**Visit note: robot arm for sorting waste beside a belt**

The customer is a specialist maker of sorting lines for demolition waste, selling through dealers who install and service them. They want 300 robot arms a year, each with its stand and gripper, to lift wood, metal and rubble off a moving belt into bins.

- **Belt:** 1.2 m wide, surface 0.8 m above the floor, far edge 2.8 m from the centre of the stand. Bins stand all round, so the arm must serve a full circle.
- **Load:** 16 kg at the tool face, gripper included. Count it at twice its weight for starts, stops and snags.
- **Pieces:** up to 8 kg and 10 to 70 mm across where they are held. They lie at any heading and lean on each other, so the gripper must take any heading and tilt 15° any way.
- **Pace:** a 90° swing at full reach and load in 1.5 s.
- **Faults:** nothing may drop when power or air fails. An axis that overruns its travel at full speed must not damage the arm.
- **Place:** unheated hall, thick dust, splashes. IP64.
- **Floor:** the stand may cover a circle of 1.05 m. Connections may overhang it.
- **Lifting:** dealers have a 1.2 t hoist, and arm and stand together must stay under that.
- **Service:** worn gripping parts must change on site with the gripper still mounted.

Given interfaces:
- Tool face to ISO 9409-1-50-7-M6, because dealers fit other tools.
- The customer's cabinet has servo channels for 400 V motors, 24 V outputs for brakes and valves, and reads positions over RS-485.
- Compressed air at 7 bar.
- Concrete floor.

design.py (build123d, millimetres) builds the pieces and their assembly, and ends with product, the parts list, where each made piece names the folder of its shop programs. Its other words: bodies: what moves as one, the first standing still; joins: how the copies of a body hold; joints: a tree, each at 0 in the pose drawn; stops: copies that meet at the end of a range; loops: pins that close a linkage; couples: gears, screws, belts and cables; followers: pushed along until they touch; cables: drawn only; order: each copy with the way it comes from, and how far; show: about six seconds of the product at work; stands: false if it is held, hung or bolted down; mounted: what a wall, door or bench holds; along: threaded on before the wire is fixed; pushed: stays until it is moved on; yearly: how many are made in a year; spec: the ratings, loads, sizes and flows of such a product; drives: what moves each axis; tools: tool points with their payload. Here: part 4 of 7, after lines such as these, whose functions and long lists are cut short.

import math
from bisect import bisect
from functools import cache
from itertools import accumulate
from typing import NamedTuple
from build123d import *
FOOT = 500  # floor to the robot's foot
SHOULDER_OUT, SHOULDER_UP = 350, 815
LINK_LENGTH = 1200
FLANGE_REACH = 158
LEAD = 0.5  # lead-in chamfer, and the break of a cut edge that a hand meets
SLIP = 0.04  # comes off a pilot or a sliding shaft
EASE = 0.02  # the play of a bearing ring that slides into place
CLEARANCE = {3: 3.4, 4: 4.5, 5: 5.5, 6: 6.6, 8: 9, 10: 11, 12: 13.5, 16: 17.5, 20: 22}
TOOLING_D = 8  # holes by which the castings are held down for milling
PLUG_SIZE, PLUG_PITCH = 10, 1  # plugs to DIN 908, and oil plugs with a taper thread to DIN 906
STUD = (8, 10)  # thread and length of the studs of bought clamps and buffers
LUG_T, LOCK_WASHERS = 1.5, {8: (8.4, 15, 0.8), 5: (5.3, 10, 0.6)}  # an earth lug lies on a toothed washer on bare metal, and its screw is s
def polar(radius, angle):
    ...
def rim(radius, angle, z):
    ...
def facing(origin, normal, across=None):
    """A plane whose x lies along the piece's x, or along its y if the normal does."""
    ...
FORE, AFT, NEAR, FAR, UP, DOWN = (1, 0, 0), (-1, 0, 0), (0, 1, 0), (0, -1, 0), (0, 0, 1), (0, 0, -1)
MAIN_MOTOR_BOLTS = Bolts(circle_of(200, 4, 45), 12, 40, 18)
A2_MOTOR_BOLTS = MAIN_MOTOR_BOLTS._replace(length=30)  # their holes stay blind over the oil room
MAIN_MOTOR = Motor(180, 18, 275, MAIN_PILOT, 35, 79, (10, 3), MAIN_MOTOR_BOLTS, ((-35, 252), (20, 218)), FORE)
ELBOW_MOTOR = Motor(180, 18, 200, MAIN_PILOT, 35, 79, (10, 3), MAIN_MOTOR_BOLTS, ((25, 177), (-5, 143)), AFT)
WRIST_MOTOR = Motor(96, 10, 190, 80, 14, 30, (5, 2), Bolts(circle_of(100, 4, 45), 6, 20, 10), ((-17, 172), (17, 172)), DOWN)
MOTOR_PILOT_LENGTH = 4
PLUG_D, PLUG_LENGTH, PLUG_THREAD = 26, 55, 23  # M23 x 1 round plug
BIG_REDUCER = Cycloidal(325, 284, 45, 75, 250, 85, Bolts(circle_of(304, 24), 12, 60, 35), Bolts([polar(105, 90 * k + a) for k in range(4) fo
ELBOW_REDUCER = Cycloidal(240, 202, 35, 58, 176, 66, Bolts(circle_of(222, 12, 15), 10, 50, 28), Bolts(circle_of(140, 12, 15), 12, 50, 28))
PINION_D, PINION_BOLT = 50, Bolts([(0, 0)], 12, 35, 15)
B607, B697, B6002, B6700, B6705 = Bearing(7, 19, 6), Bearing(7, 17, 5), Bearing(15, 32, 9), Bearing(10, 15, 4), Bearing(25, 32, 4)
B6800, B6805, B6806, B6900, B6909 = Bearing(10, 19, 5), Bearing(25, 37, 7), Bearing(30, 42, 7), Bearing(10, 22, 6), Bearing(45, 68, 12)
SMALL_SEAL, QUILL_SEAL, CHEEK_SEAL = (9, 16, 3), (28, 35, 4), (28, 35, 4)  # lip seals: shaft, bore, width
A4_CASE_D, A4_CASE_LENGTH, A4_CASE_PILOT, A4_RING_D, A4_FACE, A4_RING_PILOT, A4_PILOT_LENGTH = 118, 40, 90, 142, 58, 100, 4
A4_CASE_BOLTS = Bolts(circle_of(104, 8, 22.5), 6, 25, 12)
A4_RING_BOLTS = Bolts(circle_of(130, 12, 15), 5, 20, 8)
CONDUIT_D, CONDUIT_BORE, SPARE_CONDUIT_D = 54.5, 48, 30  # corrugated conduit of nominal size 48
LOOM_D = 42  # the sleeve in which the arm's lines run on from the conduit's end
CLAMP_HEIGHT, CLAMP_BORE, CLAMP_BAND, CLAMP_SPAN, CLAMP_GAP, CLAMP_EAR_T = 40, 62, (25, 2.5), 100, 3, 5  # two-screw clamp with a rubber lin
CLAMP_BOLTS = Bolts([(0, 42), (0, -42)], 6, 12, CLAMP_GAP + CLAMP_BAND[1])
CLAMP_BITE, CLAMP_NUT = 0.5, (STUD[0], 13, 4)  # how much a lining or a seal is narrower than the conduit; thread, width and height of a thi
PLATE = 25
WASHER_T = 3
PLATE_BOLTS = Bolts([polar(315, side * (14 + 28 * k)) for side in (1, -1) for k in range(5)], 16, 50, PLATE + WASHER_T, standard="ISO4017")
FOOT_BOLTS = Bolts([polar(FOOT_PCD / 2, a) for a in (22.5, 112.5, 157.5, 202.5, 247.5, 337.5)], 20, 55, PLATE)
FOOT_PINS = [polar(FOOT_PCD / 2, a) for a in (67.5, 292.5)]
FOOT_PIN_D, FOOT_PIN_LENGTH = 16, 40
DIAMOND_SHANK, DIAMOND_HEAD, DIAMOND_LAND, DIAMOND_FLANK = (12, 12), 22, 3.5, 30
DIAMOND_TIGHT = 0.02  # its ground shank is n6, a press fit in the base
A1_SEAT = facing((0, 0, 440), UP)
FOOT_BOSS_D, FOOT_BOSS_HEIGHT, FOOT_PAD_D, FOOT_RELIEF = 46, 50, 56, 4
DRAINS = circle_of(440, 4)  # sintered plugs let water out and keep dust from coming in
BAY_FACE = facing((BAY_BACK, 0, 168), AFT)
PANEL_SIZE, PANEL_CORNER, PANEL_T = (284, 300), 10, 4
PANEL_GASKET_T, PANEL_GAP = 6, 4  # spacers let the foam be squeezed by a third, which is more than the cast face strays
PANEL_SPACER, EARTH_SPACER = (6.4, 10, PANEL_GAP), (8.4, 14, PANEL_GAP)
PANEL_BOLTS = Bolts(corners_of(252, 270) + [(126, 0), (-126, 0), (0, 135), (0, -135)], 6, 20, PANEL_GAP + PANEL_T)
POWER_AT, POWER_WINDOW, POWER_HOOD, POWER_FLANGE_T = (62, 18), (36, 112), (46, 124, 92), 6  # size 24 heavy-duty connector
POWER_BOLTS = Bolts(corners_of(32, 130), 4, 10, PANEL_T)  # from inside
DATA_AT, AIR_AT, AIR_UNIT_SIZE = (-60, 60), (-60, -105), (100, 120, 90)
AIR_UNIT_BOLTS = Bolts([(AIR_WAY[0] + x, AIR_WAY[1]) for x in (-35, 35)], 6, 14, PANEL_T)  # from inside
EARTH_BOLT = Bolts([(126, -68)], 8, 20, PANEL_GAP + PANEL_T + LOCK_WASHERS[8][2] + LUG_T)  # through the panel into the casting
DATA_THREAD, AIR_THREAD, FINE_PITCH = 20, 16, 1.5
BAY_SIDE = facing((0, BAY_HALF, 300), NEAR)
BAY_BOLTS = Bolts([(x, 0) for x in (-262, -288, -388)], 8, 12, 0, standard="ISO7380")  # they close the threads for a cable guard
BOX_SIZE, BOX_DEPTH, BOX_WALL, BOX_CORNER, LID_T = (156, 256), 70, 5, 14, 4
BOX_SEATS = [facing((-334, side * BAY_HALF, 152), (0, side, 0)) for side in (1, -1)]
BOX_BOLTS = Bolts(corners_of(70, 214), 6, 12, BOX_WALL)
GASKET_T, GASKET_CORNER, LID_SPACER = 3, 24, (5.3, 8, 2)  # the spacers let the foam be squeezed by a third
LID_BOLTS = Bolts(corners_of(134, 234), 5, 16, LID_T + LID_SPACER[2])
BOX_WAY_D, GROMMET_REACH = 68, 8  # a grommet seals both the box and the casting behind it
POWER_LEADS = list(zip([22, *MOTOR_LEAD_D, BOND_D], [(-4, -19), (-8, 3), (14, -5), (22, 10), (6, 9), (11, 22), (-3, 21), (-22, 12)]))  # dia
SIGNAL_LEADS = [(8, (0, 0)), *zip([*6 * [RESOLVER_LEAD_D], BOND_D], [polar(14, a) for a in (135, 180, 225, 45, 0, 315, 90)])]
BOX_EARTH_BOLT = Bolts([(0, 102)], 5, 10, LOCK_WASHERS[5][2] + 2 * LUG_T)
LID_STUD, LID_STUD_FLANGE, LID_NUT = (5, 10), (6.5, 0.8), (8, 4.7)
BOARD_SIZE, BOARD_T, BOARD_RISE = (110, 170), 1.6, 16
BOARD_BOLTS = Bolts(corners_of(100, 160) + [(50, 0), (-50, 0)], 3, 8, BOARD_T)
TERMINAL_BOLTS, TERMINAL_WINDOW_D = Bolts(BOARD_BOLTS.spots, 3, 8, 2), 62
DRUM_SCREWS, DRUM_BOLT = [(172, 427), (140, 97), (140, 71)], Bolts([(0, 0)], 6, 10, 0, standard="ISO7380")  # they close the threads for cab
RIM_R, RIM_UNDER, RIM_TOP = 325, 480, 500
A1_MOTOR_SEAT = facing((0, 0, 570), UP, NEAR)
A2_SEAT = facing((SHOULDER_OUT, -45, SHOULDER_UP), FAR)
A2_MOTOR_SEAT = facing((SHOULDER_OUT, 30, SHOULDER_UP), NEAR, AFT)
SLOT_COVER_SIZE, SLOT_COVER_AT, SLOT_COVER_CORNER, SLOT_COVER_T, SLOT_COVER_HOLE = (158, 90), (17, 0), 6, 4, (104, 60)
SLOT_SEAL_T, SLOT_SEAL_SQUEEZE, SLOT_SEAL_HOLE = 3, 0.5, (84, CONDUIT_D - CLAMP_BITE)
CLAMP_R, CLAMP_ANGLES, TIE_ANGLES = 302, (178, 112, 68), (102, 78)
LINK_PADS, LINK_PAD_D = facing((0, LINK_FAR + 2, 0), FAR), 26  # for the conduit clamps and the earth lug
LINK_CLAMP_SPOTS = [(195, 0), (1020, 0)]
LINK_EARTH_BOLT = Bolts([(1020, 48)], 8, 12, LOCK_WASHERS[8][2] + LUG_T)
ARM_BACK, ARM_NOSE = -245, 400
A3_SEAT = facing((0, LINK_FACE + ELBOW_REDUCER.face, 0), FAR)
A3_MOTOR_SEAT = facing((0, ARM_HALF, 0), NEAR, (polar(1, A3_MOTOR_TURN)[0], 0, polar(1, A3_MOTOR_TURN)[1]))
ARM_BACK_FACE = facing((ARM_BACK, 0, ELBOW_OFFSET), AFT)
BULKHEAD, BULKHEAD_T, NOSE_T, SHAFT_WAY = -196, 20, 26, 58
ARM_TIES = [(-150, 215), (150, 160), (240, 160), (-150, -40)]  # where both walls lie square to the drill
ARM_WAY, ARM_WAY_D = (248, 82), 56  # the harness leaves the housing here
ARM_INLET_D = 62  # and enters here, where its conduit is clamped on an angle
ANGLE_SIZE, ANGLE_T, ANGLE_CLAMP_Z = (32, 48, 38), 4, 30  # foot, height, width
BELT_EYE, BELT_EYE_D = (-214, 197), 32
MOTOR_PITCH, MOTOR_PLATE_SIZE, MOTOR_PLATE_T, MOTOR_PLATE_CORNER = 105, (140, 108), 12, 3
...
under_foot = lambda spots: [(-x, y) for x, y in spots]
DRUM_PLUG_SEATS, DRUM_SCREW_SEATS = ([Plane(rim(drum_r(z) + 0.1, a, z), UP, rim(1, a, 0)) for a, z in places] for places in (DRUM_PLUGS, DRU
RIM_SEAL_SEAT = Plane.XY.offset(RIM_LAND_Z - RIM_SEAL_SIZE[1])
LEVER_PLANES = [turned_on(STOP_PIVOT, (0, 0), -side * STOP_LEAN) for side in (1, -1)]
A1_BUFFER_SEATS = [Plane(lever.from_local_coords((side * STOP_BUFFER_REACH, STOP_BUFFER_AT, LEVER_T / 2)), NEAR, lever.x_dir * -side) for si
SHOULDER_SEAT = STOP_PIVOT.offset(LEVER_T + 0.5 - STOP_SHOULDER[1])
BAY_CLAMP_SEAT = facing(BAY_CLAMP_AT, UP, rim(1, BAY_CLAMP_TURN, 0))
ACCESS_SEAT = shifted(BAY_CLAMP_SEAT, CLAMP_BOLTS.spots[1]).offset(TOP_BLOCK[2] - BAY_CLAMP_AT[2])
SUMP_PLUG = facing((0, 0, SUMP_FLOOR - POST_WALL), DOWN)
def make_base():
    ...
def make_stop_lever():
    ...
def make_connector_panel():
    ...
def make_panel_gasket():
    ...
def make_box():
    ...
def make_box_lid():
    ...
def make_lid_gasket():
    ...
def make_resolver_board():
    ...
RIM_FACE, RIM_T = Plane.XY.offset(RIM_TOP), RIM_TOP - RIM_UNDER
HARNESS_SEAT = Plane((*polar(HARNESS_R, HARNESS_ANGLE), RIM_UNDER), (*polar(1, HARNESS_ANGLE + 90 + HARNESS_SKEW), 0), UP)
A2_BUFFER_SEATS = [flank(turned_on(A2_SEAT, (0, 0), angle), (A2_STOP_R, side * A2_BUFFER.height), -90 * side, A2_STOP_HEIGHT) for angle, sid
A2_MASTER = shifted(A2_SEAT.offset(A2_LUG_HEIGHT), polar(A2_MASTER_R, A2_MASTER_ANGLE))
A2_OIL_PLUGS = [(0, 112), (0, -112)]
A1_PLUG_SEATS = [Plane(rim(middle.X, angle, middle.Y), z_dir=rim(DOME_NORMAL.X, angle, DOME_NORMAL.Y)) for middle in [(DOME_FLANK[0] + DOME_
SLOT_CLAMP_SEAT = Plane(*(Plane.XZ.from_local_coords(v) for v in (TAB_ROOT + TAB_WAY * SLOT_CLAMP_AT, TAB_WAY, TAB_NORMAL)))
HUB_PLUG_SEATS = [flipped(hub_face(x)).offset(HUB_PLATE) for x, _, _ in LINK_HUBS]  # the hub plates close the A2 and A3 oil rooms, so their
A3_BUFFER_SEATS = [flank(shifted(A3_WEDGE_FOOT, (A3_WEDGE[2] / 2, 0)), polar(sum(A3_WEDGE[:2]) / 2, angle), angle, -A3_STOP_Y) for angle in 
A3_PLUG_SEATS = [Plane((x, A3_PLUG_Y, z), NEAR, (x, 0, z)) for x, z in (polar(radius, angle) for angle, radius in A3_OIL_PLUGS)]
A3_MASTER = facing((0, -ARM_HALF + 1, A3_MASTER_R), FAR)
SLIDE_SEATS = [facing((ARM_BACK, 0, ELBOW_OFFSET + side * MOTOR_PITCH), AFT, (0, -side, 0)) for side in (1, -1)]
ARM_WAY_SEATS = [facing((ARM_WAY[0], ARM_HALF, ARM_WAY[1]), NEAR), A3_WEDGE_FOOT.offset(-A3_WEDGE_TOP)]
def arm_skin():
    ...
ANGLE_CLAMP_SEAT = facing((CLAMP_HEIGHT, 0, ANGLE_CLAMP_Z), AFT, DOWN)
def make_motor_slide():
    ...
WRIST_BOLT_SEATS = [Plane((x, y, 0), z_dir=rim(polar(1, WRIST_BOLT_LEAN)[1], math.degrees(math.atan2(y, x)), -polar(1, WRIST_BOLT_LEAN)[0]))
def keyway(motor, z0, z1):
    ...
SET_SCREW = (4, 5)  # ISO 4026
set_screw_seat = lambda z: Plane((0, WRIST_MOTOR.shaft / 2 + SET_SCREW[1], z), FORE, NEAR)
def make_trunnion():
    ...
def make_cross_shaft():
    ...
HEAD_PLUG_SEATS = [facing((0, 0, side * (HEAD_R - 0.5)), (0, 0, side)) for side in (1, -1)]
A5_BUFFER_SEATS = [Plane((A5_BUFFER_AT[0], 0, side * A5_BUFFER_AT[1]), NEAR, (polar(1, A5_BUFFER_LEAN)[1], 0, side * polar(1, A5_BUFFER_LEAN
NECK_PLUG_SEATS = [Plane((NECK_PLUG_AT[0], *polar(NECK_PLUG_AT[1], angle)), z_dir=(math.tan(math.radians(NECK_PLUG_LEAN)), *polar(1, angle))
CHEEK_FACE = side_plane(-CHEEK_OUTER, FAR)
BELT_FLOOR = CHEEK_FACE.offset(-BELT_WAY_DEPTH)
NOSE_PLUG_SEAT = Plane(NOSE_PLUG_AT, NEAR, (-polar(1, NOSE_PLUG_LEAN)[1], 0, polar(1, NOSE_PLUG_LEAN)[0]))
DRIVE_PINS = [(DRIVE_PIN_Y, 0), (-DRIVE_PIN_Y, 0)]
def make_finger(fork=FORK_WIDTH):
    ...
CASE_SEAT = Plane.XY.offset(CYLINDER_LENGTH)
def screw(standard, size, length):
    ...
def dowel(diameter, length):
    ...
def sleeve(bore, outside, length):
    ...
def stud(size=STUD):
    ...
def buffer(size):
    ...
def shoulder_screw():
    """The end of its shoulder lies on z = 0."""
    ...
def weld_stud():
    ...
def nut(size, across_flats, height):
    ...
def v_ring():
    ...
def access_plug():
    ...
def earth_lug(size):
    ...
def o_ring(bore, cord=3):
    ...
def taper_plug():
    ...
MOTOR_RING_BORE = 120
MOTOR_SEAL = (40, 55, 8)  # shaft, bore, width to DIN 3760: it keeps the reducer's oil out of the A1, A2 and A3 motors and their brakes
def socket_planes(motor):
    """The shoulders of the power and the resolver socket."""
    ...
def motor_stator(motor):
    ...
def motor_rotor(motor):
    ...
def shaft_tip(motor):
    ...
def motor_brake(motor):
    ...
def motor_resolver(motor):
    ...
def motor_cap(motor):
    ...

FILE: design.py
def round_plug():
    r = PLUG_D / 2
    with BuildPart() as part:
        revolved([(PLUG_THREAD / 2, 0), (r + 1, 0), (r + 1, 18), (r - 1, 19), (r - 1, 40), (r, 41), (r, 49), (r - 4, PLUG_LENGTH), (0, PLUG_LENGTH), (0, 12), (PLUG_THREAD / 2, 12)])
    return part.part


# ---------------------------------------------------------------- cycloidal reducers
RACE_WIDTH, SEAL_WIDTH = 20, 10
races = lambda unit: (-unit.pilot_length, unit.rim - SEAL_WIDTH - RACE_WIDTH - 3)


def reducer_case(unit):
    r, housing, pins = unit.pilot / 2, unit.pilot / 2 - 9, unit.output / 2 - 4
    rear, front = races(unit)
    with BuildPart() as part:
        revolved([(housing, rear), (r - 1, rear), (r - SLIP / 2, rear + 1), (r - SLIP / 2, 0), (unit.flange / 2, 0), (unit.flange / 2, unit.case_bolts.grip), (r - 0.5, unit.case_bolts.grip), (r - 0.5, unit.rim), (housing, unit.rim), (housing, front), (pins, front), (pins, rear + RACE_WIDTH), (housing, rear + RACE_WIDTH)])
        ring(unit.pilot - 5, unit.pilot + 2, -14, -10, mode=CUT)
        cleared(unit.case_bolts, Plane.XY)
    return part.part


def reducer_output(unit):
    """The carrier with its crankshafts and cycloid discs"""
    r, journal, discs = unit.output / 2 - SLIP / 2, unit.output / 2 - 9, unit.output / 2 - 4.5
    rear, front = races(unit)
    with BuildPart() as part:
        revolved([(0, rear + 1), (journal, rear + 1), (journal, rear + RACE_WIDTH + 0.1), (discs, rear + RACE_WIDTH + 0.1), (discs, front - 0.1), (journal, front - 0.1), (journal, front + RACE_WIDTH + 1), (r, front + RACE_WIDTH + 1), (r, unit.face - 1), (r - 1, unit.face), (0, unit.face)])
        ring(0, PINION_D + 1, rear, unit.face, mode=CUT)
        tapped(unit.output_bolts, Plane.XY.offset(unit.face))
    return part.part


def main_bearing(unit):
    return sleeve(unit.output - 17.9, unit.pilot - 18, RACE_WIDTH)


def shaft_seal(unit):
    return sleeve(unit.output, unit.pilot - 18, SEAL_WIDTH)


def input_gear(reach):
    """In its motor's coordinates; it reaches so far into the reducer."""
    tip = shaft_tip(MAIN_MOTOR)
    with BuildPart() as part:
        revolved([(MAIN_MOTOR.shaft / 2, -8), (PINION_D / 2, -8), (PINION_D / 2, 2 - reach), (PINION_D / 2 - 2, -reach), (0, -reach), (0, tip.origin.Z), (MAIN_MOTOR.shaft / 2, tip.origin.Z)])
        keyway(MAIN_MOTOR, tip.origin.Z, 0)
        cleared(PINION_BOLT._replace(sunk=reach), tip)
    return part.part


# ---------------------------------------------------------------- strain-wave units
cup_floor = lambda unit: unit.face - 14


def wave_case(unit):
    r, p, grip = unit.body / 2, unit.pilot / 2 - SLIP / 2, unit.case_bolts.grip
    bore, lip = unit.input_bearing.outside / 2, unit.input_bearing.width - unit.back
    boss = [(bore - 2, 2), (bore - 2, lip), (bore, lip), (bore, -unit.back), (bore + 3, -unit.back), (bore + 3, -unit.pilot_length)]
    with BuildPart() as part:
        revolved([*boss, (p - LEAD, -unit.pilot_length), (p, LEAD - unit.pilot_length), (p, 0), (unit.flange / 2, 0), (unit.flange / 2, grip), (r, grip), (r, unit.face - 4), (unit.output / 2 + 0.05, unit.face - 4), (unit.output / 2 + 0.05, unit.face - 18), (p - 4.9, unit.face - 18), (p - 4.9, 2)])
        cleared(unit.case_bolts, Plane.XY)
    return part.part


def wave_output(unit):
    """Flexspline and output flange in the crossed-roller bearing."""
    r, cup = unit.output / 2 - SLIP / 2, unit.pilot / 2 - 5
    with BuildPart() as part:
        revolved([(cup - 1, 2.1), (cup, 2.1), (cup, unit.face - 17.9), (r, unit.face - 17.9), (r, unit.face - LEAD), (r - LEAD, unit.face), (0, unit.face), (0, cup_floor(unit)), (cup - 1, cup_floor(unit))])
        ring(0, unit.pilot_bearing.outside, 0, cup_floor(unit) + unit.pilot_bearing.width + 0.5, mode=CUT)
        tapped(unit.output_bolts, Plane.XY.offset(unit.face))
        seat(Plane.XY.offset(unit.face), TOOL_SPIGOT, 3)
    return part.part


def wave_generator(unit, gear):
    """The cam on the input shaft, which runs in a bearing on each side of it and ends in the mitre gear's seat."""
    rear, front, floor, cam = unit.input_bearing, unit.pilot_bearing, cup_floor(unit), unit.pilot - 12.1
    start = gear.module * gear.teeth * 0.42 - gear.mounting - unit.back
    steps = [(gear.bore, -unit.back), (rear.bore, rear.width - unit.back), (rear.shoulder, 2.2), (cam, floor - 0.2), (front.shoulder, floor), (front.bore, floor + front.width)]
    with BuildPart() as part:
        for (diameter, end), begin in zip(steps, [start, *(z for _, z in steps)]):
            ring(0, diameter, begin, end)
        flat(gear.bore, start, -unit.back)
    return part.part


def unit_bearing(bearing):
    return sleeve(bearing.bore + EASE, bearing.outside, bearing.width)


A4_HOLLOW_D, A4_CUP_D = 50, 88


def a4_case():
    r, p = A4_CASE_D / 2, A4_CASE_PILOT / 2 - SLIP / 2
    with BuildPart() as part:
        revolved([(A4_HOLLOW_D / 2 + 0.05, -A4_PILOT_LENGTH), (p - LEAD, -A4_PILOT_LENGTH), (p, LEAD - A4_PILOT_LENGTH), (p, 0), (r, 0), (r, A4_CASE_LENGTH), (A4_CUP_D / 2 + 0.05, A4_CASE_LENGTH), (A4_CUP_D / 2 + 0.05, 8), (A4_HOLLOW_D / 2 + 0.05, 8)])
        tapped(A4_CASE_BOLTS, facing((0, 0, 0), DOWN))
    return part.part


A4_RING_SEAT = facing((0, 0, A4_FACE), DOWN)


def a4_output():
    p, back, hub = A4_RING_PILOT / 2 - SLIP / 2, A4_FACE - A4_RING_BOLTS.grip, A4_CASE_LENGTH + 0.1
    with BuildPart() as part:
        revolved([(A4_CUP_D / 2 - 2, 8.1), (A4_CUP_D / 2, 8.1), (A4_CUP_D / 2, hub), (A4_CASE_D / 2 - 3, hub), (A4_CASE_D / 2 - 3, back), (A4_RING_D / 2, back), (A4_RING_D / 2, A4_FACE), (p, A4_FACE), (p, A4_FACE + A4_PILOT_LENGTH - LEAD), (p - LEAD, A4_FACE + A4_PILOT_LENGTH), (A4_HOLLOW_D / 2 + 0.05, A4_FACE + A4_PILOT_LENGTH), (A4_HOLLOW_D / 2 + 0.05, hub - 2), (A4_CUP_D / 2 - 2, hub - 2)])
        cleared(A4_RING_BOLTS, A4_RING_SEAT)
    return part.part


def a4_wave_generator():
    r, cam = A4_HOLLOW_D / 2, A4_CUP_D / 2 - 2.05
    with BuildPart() as part:
        revolved([(14, -6), (r, -6), (r, 8.1), (cam, 8.1), (cam, A4_CASE_LENGTH - 2), (r, A4_CASE_LENGTH - 2), (r, A4_FACE), (14, A4_FACE)])
        hexagon(A4_HEX, -6, 25, CUT)
    return part.part


# ---------------------------------------------------------------- gears, pulleys, belts
def flatted_bore(diameter, length):
    with BuildSketch() as outline:
        Circle(diameter / 2)
        with Locations((diameter - FLAT, 0)):
            Rectangle(diameter, diameter, mode=CUT)
    extrude(outline.sketch, length, mode=CUT)


def gear_screw_seat(gear):
    return facing((gear.bore / 2 - FLAT + SET_SCREW[1], 0, gear.screw), FORE)


def mitre_gear(gear):
    m, cone = gear.module, gear.module * gear.teeth / math.sqrt(2)
    toe = 1 - gear.face / cone
    heel = lambda height: ((cone + height) / math.sqrt(2), (cone - height) / math.sqrt(2))
    involute = lambda r: math.tan(a := math.acos(min(1, cone * math.cos(math.radians(20)) / r))) - a
    flank = [(heel(h)[0] / heel(h)[1], math.degrees(((math.pi / 2 - 0.12) * m / (2 * cone) + involute(cone) - involute(cone + h)) * math.sqrt(2))) for h in (-1.25 * m, -0.5 * m, 0.2 * m, 1.1 * m)]
    tooth = [(slope, -half) for slope, half in flank] + flank[::-1]
    back = heel(-1.9 * m)
    scaled = lambda point: (point[0] * toe, point[1] * toe)
    with BuildPart() as part:
        for z in (cone * toe / 2, back[1]):
            with BuildSketch(Plane.XY.offset(z)):
                Polygon(*[polar(slope * z, half + 360 * k / gear.teeth) for k in range(gear.teeth) for slope, half in tooth], align=None)
        loft(ruled=True)
        revolved([(0, scaled(heel(-1.4 * m))[1]), scaled(heel(-1.4 * m)), scaled(heel(m)), heel(m), back, (0, back[1])], mode=Mode.INTERSECT)
        ring(0, gear.hub, back[1], gear.mounting - 1)
        ring(0, gear.bearing.shoulder, back[1], gear.mounting)
        flatted_bore(gear.bore, gear.mounting)
        holes(gear_screw_seat(gear).offset(3), [(0, 0)], (SET_SCREW[0], SET_SCREW[1] + 3))
    return part.part


PULLEY_SCREW_Z = -9.5
PULLEY_SCREW_SEAT = facing((PULLEY_BORE / 2 - FLAT + SET_SCREW[1], 0, PULLEY_LENGTH / 2), FORE)


def toothed(teeth, z0, z1):
    """Round grooves with rounded tips, to ISO 13050 H5M."""
    with BuildSketch(Plane.XY.offset(z0)) as outline:
        Circle(pulley_d(teeth) / 2)
        with PolarLocations((pulley_d(teeth) + GROOVE_D) / 2 - GROOVE_DEPTH, teeth):
            Circle(GROOVE_D / 2, mode=CUT)
        fillet(outline.vertices(), TOOTH_TIP)
    extrude(outline.sketch, z1 - z0)


def shaft_pulley():
    with BuildPart() as part:
        toothed(ARM_PULLEY_TEETH, 0, ARM_PULLEY_WIDTH)
        ring(0, PULLEY_FLANGE_D, ARM_PULLEY_WIDTH, PULLEY_LENGTH)
        flatted_bore(PULLEY_BORE, PULLEY_LENGTH)
        holes(PULLEY_SCREW_SEAT.offset(6), [(0, 0)], (SET_SCREW[0], SET_SCREW[1] + 7))
    return part.part


def motor_pulley(axis):
    """In its motor's coordinates."""
    teeth = ARM_BACK - MOTOR_PLATE_T - PULLEY_X[axis]
    with BuildPart() as part:
        toothed(ARM_PULLEY_TEETH, teeth - ARM_PULLEY_WIDTH, teeth)
        ring(0, PULLEY_FLANGE_D, teeth, teeth + 1)
        ring(0, WRIST_MOTOR.shaft + 2 * SET_SCREW[1], teeth, -MOTOR_PILOT_LENGTH - 1)
        holes(Plane.XY, [(0, 0)], (WRIST_MOTOR.shaft, ARM_PULLEY_WIDTH - teeth))
        keyway(WRIST_MOTOR, teeth - ARM_PULLEY_WIDTH, 0)
        holes(set_screw_seat(PULLEY_SCREW_Z), [(0, 0)], (SET_SCREW[0], SET_SCREW[1] + 1))
    return part.part


def wrist_pulley():
    end = WRIST_PULLEY_FLANGE + WRIST_PULLEY_WIDTH
    with BuildPart() as part:
        toothed(WRIST_PULLEY_TEETH, WRIST_PULLEY_FLANGE, end)
        ring(0, pulley_d(WRIST_PULLEY_TEETH) + 5, 0, WRIST_PULLEY_FLANGE)
        flatted_bore(WRIST_PULLEY_BORE, end)
    return part.part


def arm_belt():
    with BuildPart() as part:
        with BuildSketch():
            with Locations((MOTOR_PITCH / 2, 0)):
                SlotCenterToCenter(MOTOR_PITCH, pulley_d(ARM_PULLEY_TEETH) + 2 * BELT_T)
                SlotCenterToCenter(MOTOR_PITCH, pulley_d(ARM_PULLEY_TEETH), mode=CUT)
        extrude(amount=ARM_BELT_WIDTH)
    return part.part


def wrist_belt():
    """Its upper strand dips under the roller."""
    inner, (x, y) = pulley_d(WRIST_PULLEY_TEETH) / 2, ROLLER_AT
    span = inner + BELT_T + ROLLER_D / 2
    dip = math.degrees(math.asin(span / math.hypot(x, y)) - math.atan2(y, x))
    mirrored = lambda spot: (NOSE_PINION - spot[0], spot[1])
    with BuildPart() as part:
        with BuildSketch():
            for r, mode in ((inner + BELT_T, Mode.ADD), (inner, CUT)):
                leaves, meets = polar(r, 90 - dip), tuple(Vector(x, y) - Vector(polar(span - r, 90 - dip)))[:2]
                with BuildLine():
                    ThreePointArc((0, -r), (-r, 0), leaves)
                    Line(leaves, meets)
                    ThreePointArc(meets, (x, y - span + r), mirrored(meets))
                    Line(mirrored(meets), mirrored(leaves))
                    ThreePointArc(mirrored(leaves), mirrored((-r, 0)), mirrored((0, -r)))
                    Line(mirrored((0, -r)), (0, -r))
                make_face(mode=mode)
        extrude(amount=WRIST_BELT_WIDTH)
    return part.part


def roller_hub():
    height = ROLLER_BOLT.grip
    with BuildPart() as part:
        turned(Turned([(ROLLER_HUB_D + 4, 1.4), (ROLLER_HUB_D, height - 1), (ROLLER_HUB_D + 4, height)], tips=(0, 0)))
        holes(Plane.XY.offset(height), [(ROLLER_THROW, 0)], (CLEARANCE[ROLLER_BOLT.size], height))
    return part.part


def belt_roller():
    height = ROLLER_BOLT.grip
    with BuildPart() as part:
        ring(ROLLER_HUB_D + 0.1, ROLLER_D, height - WRIST_PULLEY_WIDTH, height)
        ring(0, ROLLER_HUB_D + 4.4, height - 1.1, height, mode=CUT)
    return part.part


# ---------------------------------------------------------------- connectors, clamps, valves, cylinder
HOLDER_HEIGHT, UNION_HEIGHT, HOSE_PITCH = 68, 12, 13
TIE_BAND, TIE_PITCH, TIE_LEAN, TIE_SADDLE_D = (8, 1.5), 50, 25, 14
TIE_PLANE = Plane((0, 0, CLAMP_HEIGHT), (0, *polar(1, 90 - TIE_LEAN)), AFT)
BOOT_RISE, BOOT_LEG, BOOT_NECK, BOOT_TURN, BOOT_BAND = 32, 80, 50, 204, (49.6, 53, 12)


def power_connector():
    width, length, height = POWER_HOOD
    with BuildPart() as part:
        slab((width, length + 20), 4, 0, POWER_FLANGE_T)
        slab((width - 4, length - 6), 5, POWER_FLANGE_T, 30)
        slab((width, length - 6), 7, 30, height)
        for side in (1, -1):  # the locking lever
            extrude(hull(15, 4, 70, Plane((side * (width / 2 - 3), 10, 32), FAR, (side, 0, 0))), 6)
        slab([v - 2 for v in POWER_WINDOW], 3, -PANEL_T - 12, 0)
        ring(0, 36, 0, 34, facing((0, length / 2 - 6, 64), NEAR))
        holes(flipped(Plane.XY), POWER_BOLTS.spots, (POWER_BOLTS.size, POWER_FLANGE_T))
    return part.part


def bulkhead_fitting(thread, length):
    with BuildPart() as part:
        ring(0, thread, -12, 0)
        hexagon(thread + 6, 0, 6, Mode.ADD)
        revolved([(0, 6), (thread / 2 + 3, 6), (thread / 2 + 3, length - 8), (thread / 2 - 2, length), (0, length)])
    return part.part


def air_unit():
    """In the panel's coordinates, with the coupling on its back."""
    width, height, depth = AIR_UNIT_SIZE
    back = facing((AIR_AT[0] + width / 4, AIR_AT[1] - height / 6, depth), UP)
    with BuildPart() as part:
        slab((width, height), 4, 0, depth, at=AIR_AT)
        slab((width + 4, 6), 0, 0, depth + 8, at=(AIR_AT[0], AIR_AT[1] - height / 2))
        revolved([(0, 0), (11, 0), (11, 10), (8, 10), (8, 16), (12, 16), (12, 36), (0, 36)], back)
        tapped(from_below(AIR_UNIT_BOLTS), flipped(Plane.XY))
    return part.part


TERMINAL_ROW, TERMINAL_ROW_Y, TERMINAL_TOP = (88, 30), 52, 20


def terminal_block():
    with BuildPart() as part:
        slab(BOARD_SIZE, 3, 0, TERMINAL_BOLTS.grip)
        for side in (1, -1):
            slab(TERMINAL_ROW, 1, TERMINAL_BOLTS.grip, TERMINAL_TOP, at=(0, side * TERMINAL_ROW_Y))
        ring(0, TERMINAL_WINDOW_D, 0, TERMINAL_BOLTS.grip, mode=CUT)
        cleared(TERMINAL_BOLTS, Plane.XY)
    return part.part


def box_grommet(leads):
    with BuildPart() as part:
        ring(0, BOX_WAY_D + 2, -GROMMET_REACH, BOX_WALL)
        ring(0, BOX_WAY_D + 8, BOX_WALL, BOX_WALL + 2)
        for diameter, spot in leads:
            holes(Plane.XY.offset(BOX_WALL + 2), [spot], (diameter, BOX_WALL + 2 + GROMMET_REACH))
    return part.part


CLAMP_AXIS, CLAMP_EARS = facing((0, 0, CLAMP_HEIGHT), FORE), Plane.XY.offset(CLAMP_HEIGHT - CLAMP_GAP / 2)


def half_band(side, ear):
    """The lower (-1) or upper (1) half of a conduit clamp. The ears stand apart when the screws are tight."""
    width, thickness = CLAMP_BAND
    joint = facing((0, 0, CLAMP_HEIGHT + side * CLAMP_GAP / 2), (0, 0, side))
    ring(0, CLAMP_BORE + 2 * thickness, -width / 2, width / 2, CLAMP_AXIS)
    split(bisect_by=joint, keep=Keep.TOP)
    slab((width, CLAMP_SPAN), 6, 0, ear, joint)
    ring(0, CLAMP_BORE, -width, width, CLAMP_AXIS, CUT)


def conduit_clamp():
    with BuildPart() as part:
        half_band(-1, CLAMP_EAR_T)
        ring(0, 22, 0, CLAMP_HEIGHT - CLAMP_BORE / 2 - 0.5)
        stud()
        holes(CLAMP_EARS, CLAMP_BOLTS.spots, (CLAMP_BOLTS.size, CLAMP_EAR_T))
    return part.part


def clamp_cap():
    with BuildPart() as part:
        half_band(1, CLAMP_BAND[1])
        cleared(CLAMP_BOLTS, CLAMP_EARS)
    return part.part


def clamp_lining():
    """Its ribs lie in the grooves of the conduit; both are drawn plain"""
    with BuildPart() as part:
        ring(CONDUIT_D - CLAMP_BITE, CLAMP_BORE + 2 * CLAMP_BITE, -CLAMP_BAND[0] / 2, CLAMP_BAND[0] / 2, CLAMP_AXIS)
    return part.part


def conduit_tie():
    """Round both conduits, on a saddle that is screwed into the rim."""
    with BuildPart() as part:
        ring(0, TIE_SADDLE_D, 0, CLAMP_HEIGHT - (CONDUIT_D + TIE_BAND[1]) / 2)
        ring(0, STUD[0], -STUD[1], 0)
        for grow, mode in ((TIE_BAND[1], Mode.ADD), (0, CUT)):
            extrude(hull(CONDUIT_D / 2 + grow, SPARE_CONDUIT_D / 2 + grow, TIE_PITCH, TIE_PLANE), TIE_BAND[0] / 2, both=True, mode=mode)
        slab((7, 9), 1, -5, 5, TIE_PLANE, at=(TIE_PITCH + SPARE_CONDUIT_D / 2 + 3.6, 0))
    return part.part


def hose_holder(height):
    with BuildPart() as part:
        slab((20, 2 * HOSE_PITCH + 6), 3, height - 9, height + 9)
        ring(0, 16, 0, height - 8)
        stud()
        holes(facing((10, 0, height), FORE), [(-HOSE_PITCH / 2, 0), (HOSE_PITCH / 2, 0)], (HOSE_D + 2, 20))
    return part.part


def palm_buffer():
    with BuildPart() as part:
        revolved([(0, 0), (PALM_BUFFER[0] / 2, 0), (PALM_BUFFER[0] / 2 - 2, PALM_BUFFER[1]), (0, PALM_BUFFER[1])])
        stud()
    return part.part


def conduit_gland():
    bore, r = (CONDUIT_D - CLAMP_BITE) / 2, ARM_INLET_D / 2
    with BuildPart() as part:
        revolved([(bore, -10), (r + 0.6, -10), (r + 0.6, 0), (r + 5, 0), (r + 5, 6), (bore, 6)])
    return part.part


def conduit_boot():
    leg = facing((0, 0, BOOT_RISE), FORE)
    with BuildPart() as part:
        ring(0, ARM_WAY_D + 0.4, -10, 0)
        ring(0, ARM_WAY_D + 8, 0, BOOT_RISE + 8)
        revolved([(0, -26), (20, -26), (29, -12), (29, 36), (BOOT_NECK / 2, 56), (BOOT_NECK / 2, BOOT_LEG), (0, BOOT_LEG)], leg)
        ring(0, LOOM_D, -10, BOOT_RISE - 4, mode=CUT)
        ring(0, LOOM_D - CLAMP_BITE, 0, BOOT_LEG, leg, CUT)
    return part.part


def blind_grommet():
    with BuildPart() as part:
        revolved([(0, -8), (BELT_EYE_D / 2 + 0.2, -8), (BELT_EYE_D / 2 + 0.2, 0), (BELT_EYE_D / 2 + 6, 0), (BELT_EYE_D / 2 + 4, 5), (0, 6)])
    return part.part


def diamond_pin():
    r, (shank, length) = FOOT_PIN_D / 2, DIAMOND_SHANK
    half = [(r, DIAMOND_LAND / 2), (0, DIAMOND_LAND / 2 + r * math.tan(math.radians(DIAMOND_FLANK))), (-r, DIAMOND_LAND / 2)]
    with BuildPart() as part:
        turned(Turned([(FOOT_PIN_D, DIAMOND_HEAD)], tips=(2, LEAD)))
        with BuildSketch():
            Polygon(*half, *[(-x, -y) for x, y in half], align=None)
        extrude(amount=DIAMOND_HEAD, mode=Mode.INTERSECT)
        ring(0, shank + DIAMOND_TIGHT, DIAMOND_HEAD, DIAMOND_HEAD + length)
        chamfer(part.edges().group_by(Axis.Z)[-1], 2 * LEAD)
    return part.part


def hole_plug():
    with BuildPart() as part:
        ring(0, TOOLING_D + 1.2, -5, 0)
    return part.part


VALVE_PORTS, PORT_RISE = [(-62, -21), (-62, 0)], 14
from_below = lambda bolts: bolts._replace(spots=[(x, -y) for x, y in bolts.spots])


def valve_block():
    length, width, height = VALVE_SIZE
    with BuildPart() as part:
        slab((length, width), 3, 0, height - 26, at=VALVE_AT)
        with Locations(*[(VALVE_AT[0], VALVE_AT[1] + y, height - 26) for y in (-21, 0, 21)]):
            Box(length - 6, 20, 26, align=STAND)
        bosses(shifted(Plane.XY.offset(height + PORT_RISE), VALVE_AT), VALVE_PORTS, HOSE_D + 6, PORT_RISE)  # push-in fittings
        tapped(from_below(VALVE_BOLTS), flipped(Plane.XY))
    return part.part


def regulator():
    length, width, height = REGULATOR_SIZE
    with BuildPart() as part:
        slab((length, width), 6, 0, height - 22, at=REGULATOR_AT)
        ring(0, 34, height - 22, height, facing((*REGULATOR_AT, 0), UP))
        ring(0, 36, 0, 12, facing((REGULATOR_AT[0], REGULATOR_AT[1] + width / 2, 34), NEAR))
        tapped(from_below(REGULATOR_BOLTS), flipped(Plane.XY))
    return part.part


PISTON_Z, PISTON_T = 40, 12
PORT_DEPTH, FITTING_HEIGHT, PILOT_Z, PILOT_REACH, PILOT_D = 8, 40, 16, 16, 4
PORT_SEATS = [turned_on(CASE_SEAT, spot, 180 - math.copysign(20, spot[1])) for spot in AIR_PORTS]
ROD_END = GRIP_STROKE[0] - ROD_OUT


def cylinder_barrel():
    with BuildPart() as part:
        slab((CYLINDER_SQUARE, CYLINDER_SQUARE), CYLINDER_CORNER, 0, CYLINDER_LENGTH)
        ring(0, CYLINDER_BORE, PISTON_Z - GRIP_STROKE[1], PISTON_Z + PISTON_T - GRIP_STROKE[0], mode=CUT)
        ring(0, ROD_D + 0.1, 0, PISTON_Z, mode=CUT)
        holes(CASE_SEAT, AIR_PORTS, (PORT_THREAD, PORT_DEPTH + 2))
        holes(CASE_SEAT, CYLINDER_BOLTS.spots, (CLEARANCE[CYLINDER_BOLTS.size], CYLINDER_LENGTH))
    return part.part


def air_fitting(body_d):
    """It takes a hose at its top and the pilot tube at its side."""
    with BuildPart() as part:
        stud((PORT_THREAD, PORT_DEPTH))
        hexagon(14, 0, 6, Mode.ADD)
        revolved([(0, 6), (body_d / 2, 6), (body_d / 2, FITTING_HEIGHT - 14), (7, FITTING_HEIGHT - 12), (7, FITTING_HEIGHT), (0, FITTING_HEIGHT)])
        ring(0, PILOT_D + 5, 0, PILOT_REACH, facing((0, 0, PILOT_Z), FORE))
    return part.part


def check_valve():
    """The button of its vent ends flush with the top of the case."""
    with BuildPart() as part:
        add(air_fitting(18))
        extrude(hull(7, 6, VENT_AT[0], turned_on(Plane.XY.offset(17), (0, 0), VENT_AT[1])), 8)
        ring(0, VENT_D, 20, CASE_SIZE[2] - CYLINDER_LENGTH, shifted(Plane.XY, polar(*VENT_AT)))
    return part.part


def cylinder_rod():
    r, piston, (size, depth) = ROD_D / 2, CYLINDER_BORE / 2 - 0.05, ROD_THREAD
    with BuildPart() as part:
        revolved([(0, ROD_END + depth), (size / 2, ROD_END + depth), (size / 2, ROD_END), (r, ROD_END), (r, PISTON_Z), (piston, PISTON_Z), (piston, PISTON_Z + PISTON_T), (0, PISTON_Z + PISTON_T)])
    return part.part


def scrap_channel():
    length, width, height = SCRAP_SIZE
    with BuildPart() as part:
        Box(length, width, height)
        chamfer(part.edges().filter_by(Axis.X), 1.5)
        with Locations((0, 0, -3)):
            Box(length, width - 8, height, mode=CUT)
    return part.part


# ================================================================ where the units sit
def at(frame, plane):
    return frame * plane.location


def spots(place, points):
    return [place * Pos(x, y) for x, y in points]


def screwed(place, bolts):
    return [spot * screw(bolts.standard, bolts.size, bolts.length) for spot in spots(place * Pos(0, 0, bolts.grip), bolts.spots)]


def along(frame, x, way=FORE):
    """On the frame's x axis, with keys, flats and hexagons clocked alike."""
    return at(frame, facing((x, 0, 0), way, UP))


def half_pitch(gear):
    return Rot(0, 0, 180 / gear.teeth)


up = lambda z: Pos(0, 0, z)
ELBOW = LINK * Pos(LINK_LENGTH, 0, 0)
BAY = at(BASE, BAY_FACE)
PANEL = BAY * up(PANEL_GAP)
BOXES = [at(BASE, side) for side in BOX_SEATS]
PLATE_SEAT = BASE * up(-PLATE)
MAIN_MOTORS = [at(COLUMN, A1_MOTOR_SEAT), at(COLUMN, A2_MOTOR_SEAT), at(ARM, A3_MOTOR_SEAT)]
CASES = [at(BASE, A1_SEAT), at(COLUMN, A2_SEAT), at(ARM, A3_SEAT)]
OUTPUTS = [at(COLUMN, A1_SEAT), LINK * Pos(-SHOULDER_OUT, 0, -SHOULDER_UP) * A2_SEAT.location, at(ELBOW, A3_SEAT)]
PINION_REACH = [160, 125, 192]
WRIST_MOTORS = [along(SHAFTS * up(WRIST_MOTOR_AT[axis]), ARM_BACK - MOTOR_PLATE_T, AFT) for axis in ("A4", "A5", "A6")]

MOTORS = list(zip(MAIN_MOTORS + WRIST_MOTORS, [MAIN_MOTOR, MAIN_MOTOR, ELBOW_MOTOR] + 3 * [WRIST_MOTOR]))
PLUGS = [at(place, socket) for place, motor in MOTORS for socket in socket_planes(motor)]
BOOT = at(ARM, ARM_WAY_SEATS[0]) * Rot(0, 0, BOOT_TURN)
COUPLING_AXIS, A6_MOTOR_TIP = along(SHAFTS, COUPLING_X), along(SHAFTS, ARM_BACK - MOTOR_PLATE_T + WRIST_MOTOR.shaft_length)
SHAFT_PULLEYS = [along(SHAFTS, PULLEY_X[axis]) for axis in ("A4", "A5")]
SET_SCREWS = [at(place, set_screw_seat(PULLEY_SCREW_Z)) for place in WRIST_MOTORS[:2]] + [at(COUPLING_AXIS, set_screw_seat(COUPLING_SCREW_Z))] + [at(place, PULLEY_SCREW_SEAT) for place in SHAFT_PULLEYS]
MOTOR_PLATE, SLIDES = at(ARM, ARM_BACK_FACE), [at(ARM, plane) for plane in SLIDE_SEATS]
VALVE_PLATE = at(ARM, VALVE_SEAT)
VALVE_TOP = VALVE_PLATE * up(VALVE_PLATE_T)
UNDERSIDE = Rot(180, 0, 0)
TUBE_X = {"A4": PULLEY_X["A4"] + A4_PULLEY_SHAFT.inside[1][1], "A5": PULLEY_X["A5"] + A5_PULLEY_SHAFT.inside[1][1]}
SHAFT_BEARINGS = [along(SHAFTS, x) for x in (BULKHEAD, ARM_NOSE - SPIGOT_LENGTH - 1 - B6909.width)]
CARTRIDGE_X = CARTRIDGE_SEAT.origin.X - CARTRIDGE_BOLTS.grip
GEAR_CASE = at(CENTRE, facing((WRIST_BACK, 0, 0), FORE))
A4_PLANE = facing((A4_SEAT, 0, 0), FORE)
TRUNNIONS = [at(WRIST, side_plane(TRUNNION.outside[0][1] - TRUNNION_SEAT, FAR)), at(FORK * Pos(NOSE_PINION, 0, 0), side_plane(TRUNNION.outside[0][1] - TRUNNION_SEAT, FAR))]
CROSS_AXES = [at(FORK * Pos(x, 0, 0), side_plane(0, FAR)) * half_pitch(SMALL_MITRE) for x in (0, NOSE_PINION)]
A5_AXIS = at(WRIST, side_plane(0, NEAR)) * half_pitch(BIG_MITRE)
A6_AXIS = at(FORK, facing((NOSE_PINION, 0, 0), FORE))
A6_OUTPUT = at(TOOL * Pos(-FLANGE_REACH, 0, 0), A6_SEAT)
BIG_RINGS = [
    along(SHAFTS, PULLEY_X["A4"] + A4_PULLEY_SHAFT.inside[0][1] - B6805.width),
    along(CENTRE, CARTRIDGE_X + CARTRIDGE.length - B6805.width),
    TRUNNIONS[0] * up(TRUNNION.outside[2][1]),
]
QUILL_RINGS = along(CENTRE, QUILL_X + QUILL.outside[0][1])
SMALL_RINGS = [along(CENTRE, A6_INPUT_X + A6_INPUT.outside[1][1]), *(place * up(TRUNNION.length - B6800.width) for place in TRUNNIONS)]
MITRE_RINGS = [along(CENTRE, QUILL_X + QUILL.length - B607.width), *TRUNNIONS]
ADAPTER = at(TOOL, facing((0, 0, 0), FORE))
CYLINDER = TOOL * Pos(GRIP_X, 0, BODY_TOP)
CROSSHEAD = TOOL * Pos(GRIP_X, 0, PIVOT_Z)
ROLLERS, DRIVE_PIN_SEATS = (spots(at(CROSSHEAD, facing((-length / 2, 0, 0), FORE)), DRIVE_PINS) for length in (FINGER_T, DRIVE_PIN_LENGTH))
FINGERS = [at(CROSSHEAD, Plane((-side * FINGER_T / 2, side * PIVOT_Y, 0), (0, side, 0), (side, 0, 0))) for side in (1, -1)]
SCRAP = TOOL * Pos(SCRAP_AT) * Rot(0, SCRAP_DIP, 0)
SCREW_PLUGS = [at(BASE, plane) for plane in DRUM_PLUG_SEATS] + spots(MAIN_MOTORS[1], A2_OIL_PLUGS)
TAPER_PLUGS = [at(frame, plane) * up(-2) for frame, planes in ((COLUMN, A1_PLUG_SEATS), (ARM, A3_PLUG_SEATS), (WRIST, HEAD_PLUG_SEATS), (FORK, [NOSE_PLUG_SEAT]), (WRIST, NECK_PLUG_SEATS), (LINK, HUB_PLUG_SEATS)) for plane in planes]
MASTER_PLUGS = [at(COLUMN, shifted(RIM_FACE, A1_MASTER_AT)), at(COLUMN, A2_MASTER), at(ARM, A3_MASTER) * up(-2), at(FORK, CHEEK_FACE) * Pos(*A5_MASTER_AT, BELT_COVER_T)]
SHELL = BASE * up(PLATE - FOOT)
SLOT, INLET = at(COLUMN, HARNESS_SEAT) * up(RIM_T), at(ARM, ARM_WAY_SEATS[1])
SLOT_COVER = SLOT * up(SLOT_SEAL_T - SLOT_SEAL_SQUEEZE)
on_rim = lambda angle: COLUMN * Pos(rim(CLAMP_R, angle, RIM_TOP)) * Rot(0, 0, angle + 90)
CLAMPS = [on_rim(angle) for angle in CLAMP_ANGLES]
CLAMPS += [*spots(at(LINK, LINK_PADS), LINK_CLAMP_SPOTS), at(BASE, BAY_CLAMP_SEAT), at(SLOT_COVER, SLOT_CLAMP_SEAT), at(INLET, ANGLE_CLAMP_SEAT)]
CLAMP_NUTS = [place * up(-sheet) * UNDERSIDE for place, sheet in zip(CLAMPS[-2:], (SLOT_COVER_T, ANGLE_T))]
TIES = [on_rim(angle) for angle in TIE_ANGLES]
DRUM_SCREW_PLACES = [at(BASE, plane) for plane in DRUM_SCREW_SEATS]
EARTH_SEATS = [PANEL * Pos(*EARTH_BOLT.spots[0], PANEL_T), at(LINK, shifted(LINK_PADS, LINK_EARTH_BOLT.spots[0]))]
EARTH_LUGS = [place * up(LOCK_WASHERS[8][2]) for place in EARTH_SEATS]
BOND_POSTS = [place * Pos(*BOX_EARTH_BOLT.spots[0], BOARD_RISE) for place in BOXES]
LID_STUDS = [place * Pos(*BOX_EARTH_BOLT.spots[0], BOX_DEPTH + LID_SPACER[2]) * UNDERSIDE for place in BOXES]
BOND_SEATS = BOND_POSTS + [place * up(LID_STUD_FLANGE[1]) for place in LID_STUDS]
BOND_LUGS = [place * up(LOCK_WASHERS[5][2]) for place in BOND_SEATS] + [place * up(LOCK_WASHERS[5][2] + LUG_T) * Rot(0, 0, 180) for place in BOND_POSTS]
BUFFERS = {axis: [at(frame, plane) for plane in planes] for axis, frame, planes in (("A1", BASE, A1_BUFFER_SEATS), ("A2", COLUMN, A2_BUFFER_SEATS), ("A3", ARM, A3_BUFFER_SEATS), ("A5", WRIST, A5_BUFFER_SEATS))}
LEVER_PIVOT, DOG = at(BASE, STOP_PIVOT), at(COLUMN, DOG_SEAT)
WRIST_SCREWS = [at(GEAR_CASE, plane) for plane in WRIST_BOLT_SEATS]
SEAL_GAP = 6  # between a lip seal and the bearing at the gear: room for the lead-in of its track
SMALL_SEALS = [MITRE_RINGS[0] * up(-SEAL_GAP - SMALL_SEAL[2]), *(place * up(B607.width + SEAL_GAP) for place in TRUNNIONS)]
ROLLER = at(FORK, shifted(BELT_FLOOR, ROLLER_AT))
QUILL_AXIS = along(CENTRE, 0, AFT)
SMALL_MITRES = [QUILL_AXIS, *CROSS_AXES]
SET_SCREWS += [at(place, gear_screw_seat(gear)) for gear, places in ((BIG_MITRE, [QUILL_AXIS]), (A5_MITRE, [A5_AXIS]), (SMALL_MITRE, SMALL_MITRES), (A6_MITRE, [A6_AXIS])) for place in places]
SET_SCREWS += [at(TOOL, facing((x, y, PIVOT_Z - PIVOT_D / 2 - SET_SCREW[1]), DOWN)) for x, y in PIVOT_SCREWS]
SHAFT_TIPS = [place * up(CROSS_SHAFT_Y) for place in CROSS_AXES]
WRIST_PULLEY_Y = CROSS_SHAFT_Y - CROSS_SHAFT.outside[0][1]


def tie_mouths():
    """Just under the skin, at both ends of each tooling hole through the arm housing."""
    for side in (1, -1):
        for x, z in ARM_TIES:
            y = max(side * hit.Y for hit, _ in arm_skin().find_intersection_points(Axis((x, 0, z), NEAR)))
            yield at(ARM, facing((x, side * (y - 2), z), (0, side, 0)))


if __name__ == "__main__":
    box, lid, gasket, finger = make_box(), make_box_lid(), make_lid_gasket(), make_finger()
    trunnion, cross_shaft, slide = make_trunnion(), make_cross_shaft(), make_motor_slide()
    small_mitre, plug = mitre_gear(SMALL_MITRE), round_plug()
    assembly = Compound(children=[
        BASE * up(-FOOT) * make_floor_ring(),  # Floor ring-1
        SHELL * make_pedestal_shell(),  # Pedestal shell-1
        at(SHELL, DRAIN_SEAT) * bulkhead_fitting(AIR_THREAD, 45),  # Drain valve-1
        BASE * up(-2 * PLATE) * make_top_ring(),  # Top ring-1
        BASE * make_base_plate(),  # Base plate-1
        *screwed(PLATE_SEAT, PLATE_BOLTS),  # Plate bolt
        *[spot * sleeve(17, 30, WASHER_T) for spot in spots(BASE, PLATE_BOLTS.spots)],  # Plate washer
        *screwed(at(BASE, FOOT_FACE), FOOT_BOLTS._replace(spots=under_foot(FOOT_BOLTS.spots))),  # Foot screw
        BASE * Pos(*FOOT_PINS[0], -FOOT_PIN_LENGTH / 2) * dowel(FOOT_PIN_D, FOOT_PIN_LENGTH),  # Foot pin-1
        BASE * Pos(*FOOT_PINS[1], -DIAMOND_HEAD) * diamond_pin(),  # Diamond pin-1
        BASE * make_base(),  # Base-1
        at(BASE, SUMP_PLUG) * bulkhead_fitting(PLUG_SIZE, 30),  # Drain nipple-1
        *screwed(at(BASE, BAY_SIDE), BAY_BOLTS),  # Bay screw
        *[piece for place in DRUM_SCREW_PLACES for piece in screwed(place, DRUM_BOLT)],  # Drum screw
        *[spot * taper_plug() for spot in spots(at(BASE, FOOT_FACE) * up(-FOOT_RELIEF), DRAINS)],  # Floor plug
        at(BASE, ACCESS_SEAT) * access_plug(),  # Access plug-1
        at(BASE, RIM_SEAL_SEAT) * v_ring(),  # Rim seal-1
        at(BASE, LEVER_PLANES[0]) * make_stop_lever(),  # Stop lever-1
        at(BASE, SHOULDER_SEAT) * shoulder_screw(),  # Stop screw-1
        LEVER_PIVOT * up(-STOP_SPACER[2]) * sleeve(*STOP_SPACER),  # Stop spacer-1
        *[place * buffer(A1_BUFFER) for place in BUFFERS["A1"]],  # A1 buffer
        BAY * make_panel_gasket(),  # Panel gasket-1
        *[spot * sleeve(*PANEL_SPACER) for spot in spots(BAY, PANEL_BOLTS.spots)],  # Panel spacer
        BAY * Pos(EARTH_BOLT.spots[0]) * sleeve(*EARTH_SPACER),  # Earth spacer-1
        PANEL * make_connector_panel(),  # Connector panel-1
        *screwed(BAY, PANEL_BOLTS),  # Panel screw
        PANEL * Pos(*POWER_AT, PANEL_T) * power_connector(),  # Power connector-1
        *screwed(PANEL * Pos(*POWER_AT, PANEL_T) * UNDERSIDE, POWER_BOLTS),  # Connector screw
        PANEL * Pos(*DATA_AT, PANEL_T) * bulkhead_fitting(DATA_THREAD, 70),  # Data connector-1
        PANEL * up(PANEL_T) * air_unit(),  # Air unit-1
        *screwed(PANEL * up(PANEL_T) * UNDERSIDE, from_below(AIR_UNIT_BOLTS)),  # Air unit screw
        *[place * sleeve(*LOCK_WASHERS[8]) for place in EARTH_SEATS],  # Lock washer
        *[place * earth_lug(8) for place in EARTH_LUGS],  # Earth lug
        *screwed(BAY, EARTH_BOLT),  # Earth screw
        *screwed(at(LINK, LINK_PADS), LINK_EARTH_BOLT),  # Link earth screw
        *[place * box for place in BOXES],  # Box
        *[piece for place in BOXES for piece in screwed(place, BOX_BOLTS)],  # Box screw
        BOXES[0] * up(BOARD_RISE) * terminal_block(),  # Terminal block-1
        *screwed(BOXES[0] * up(BOARD_RISE), TERMINAL_BOLTS),  # Terminal screw
        BOXES[1] * up(BOARD_RISE) * make_resolver_board(),  # Resolver board-1
        *screwed(BOXES[1] * up(BOARD_RISE), BOARD_BOLTS),  # Board screw
        BOXES[0] * box_grommet(POWER_LEADS),  # Power grommet-1
        BOXES[1] * box_grommet(SIGNAL_LEADS),  # Signal grommet-1
        *[place * sleeve(*LOCK_WASHERS[5]) for place in BOND_SEATS],  # Bonding washer
        *[place * earth_lug(5) for place in BOND_LUGS],  # Bonding lug
        *[piece for place in BOXES for piece in screwed(place * up(BOARD_RISE), BOX_EARTH_BOLT)],  # Bonding screw
        *[place * weld_stud() for place in LID_STUDS],  # Lid stud
        *[place * up(LUG_T) * nut(LID_STUD[0], *LID_NUT) for place in BOND_LUGS[2:4]],  # Lid nut
        *[place * up(BOX_DEPTH) * gasket for place in BOXES],  # Lid gasket
        *[spot * sleeve(*LID_SPACER) for place in BOXES for spot in spots(place * up(BOX_DEPTH), LID_BOLTS.spots)],  # Lid spacer
        *[place * up(BOX_DEPTH + LID_SPACER[2]) * lid for place in BOXES],  # Box lid
        *[piece for place in BOXES for piece in screwed(place * up(BOX_DEPTH), LID_BOLTS)],  # Lid screw
        *[place * reducer_case(BIG_REDUCER) for place in CASES[:2]],  # Main reducer case
        OUTPUTS[0] * reducer_output(BIG_REDUCER),  # A1 reducer output-1
        OUTPUTS[1] * reducer_output(BIG_REDUCER),  # A2 reducer output-1
        *[place * up(z) * main_bearing(BIG_REDUCER) for place in CASES[:2] for z in races(BIG_REDUCER)],  # Main bearing
        *[place * up(BIG_REDUCER.rim - SEAL_WIDTH) * shaft_seal(BIG_REDUCER) for place in CASES[:2]],  # Main shaft seal
        *[place * up(-12) * o_ring(BIG_REDUCER.pilot - 5) for place in CASES[:2]],  # Main reducer O-ring
        *[piece for place in CASES[:2] for piece in screwed(place, BIG_REDUCER.case_bolts)],  # Main case screw
        *[piece for place in OUTPUTS[:2] for piece in screwed(place * up(BIG_REDUCER.face), BIG_REDUCER.output_bolts)],  # Main output screw
        CASES[2] * reducer_case(ELBOW_REDUCER),  # A3 reducer case-1
        OUTPUTS[2] * reducer_output(ELBOW_REDUCER),  # A3 reducer output-1
        *[CASES[2] * up(z) * main_bearing(ELBOW_REDUCER) for z in races(ELBOW_REDUCER)],  # A3 bearing
        CASES[2] * up(ELBOW_REDUCER.rim - SEAL_WIDTH) * shaft_seal(ELBOW_REDUCER),  # A3 shaft seal-1
        CASES[2] * up(-12) * o_ring(ELBOW_REDUCER.pilot - 5),  # A3 reducer O-ring-1
        *screwed(CASES[2], ELBOW_REDUCER.case_bolts),  # A3 case screw
        *screwed(OUTPUTS[2] * up(ELBOW_REDUCER.face), ELBOW_REDUCER.output_bolts),  # A3 output screw
        MAIN_MOTORS[0] * input_gear(PINION_REACH[0]),  # A1 input gear-1
        MAIN_MOTORS[1] * input_gear(PINION_REACH[1]),  # A2 input gear-1
        MAIN_MOTORS[2] * input_gear(PINION_REACH[2]),  # A3 input gear-1
        *[piece for place in MAIN_MOTORS for piece in screwed(at(place, shaft_tip(MAIN_MOTOR)), PINION_BOLT)],  # Input gear screw
        *[place * motor_stator(MAIN_MOTOR) for place in MAIN_MOTORS[:2]],  # Main motor stator
        *[place * motor_rotor(MAIN_MOTOR) for place in MAIN_MOTORS[:2]],  # Main motor rotor
        *[place * motor_brake(MAIN_MOTOR) for place in MAIN_MOTORS[:2]],  # Main motor brake
        *[place * motor_resolver(MAIN_MOTOR) for place in MAIN_MOTORS[:2]],  # Main motor resolver
        *[place * motor_cap(MAIN_MOTOR) for place in MAIN_MOTORS[:2]],  # Main motor cap
        *[place * up(-MOTOR_PILOT_LENGTH) * sleeve(*MOTOR_SEAL) for place in MAIN_MOTORS[:2]],  # Main motor seal
        MAIN_MOTORS[2] * motor_stator(ELBOW_MOTOR),  # Elbow motor stator-1
        MAIN_MOTORS[2] * motor_rotor(ELBOW_MOTOR),  # Elbow motor rotor-1
        MAIN_MOTORS[2] * motor_brake(ELBOW_MOTOR),  # Elbow motor brake-1
        MAIN_MOTORS[2] * motor_resolver(ELBOW_MOTOR),  # Elbow motor resolver-1
        MAIN_MOTORS[2] * motor_cap(ELBOW_MOTOR),  # Elbow motor cap-1
        MAIN_MOTORS[2] * up(-MOTOR_PILOT_LENGTH) * sleeve(*MOTOR_SEAL),  # Elbow motor seal-1
        *[place * up(1.15) * o_ring(MOTOR_RING_BORE) for place in MAIN_MOTORS],  # Motor O-ring
        *[piece for place in MAIN_MOTORS[::2] for piece in screwed(place, MAIN_MOTOR_BOLTS)],  # Main motor screw
        *screwed(MAIN_MOTORS[1], A2_MOTOR_BOLTS),  # A2 motor screw
        *[place * motor_stator(WRIST_MOTOR) for place in WRIST_MOTORS],  # Wrist motor stator
        *[place * motor_rotor(WRIST_MOTOR) for place in WRIST_MOTORS],  # Wrist motor rotor
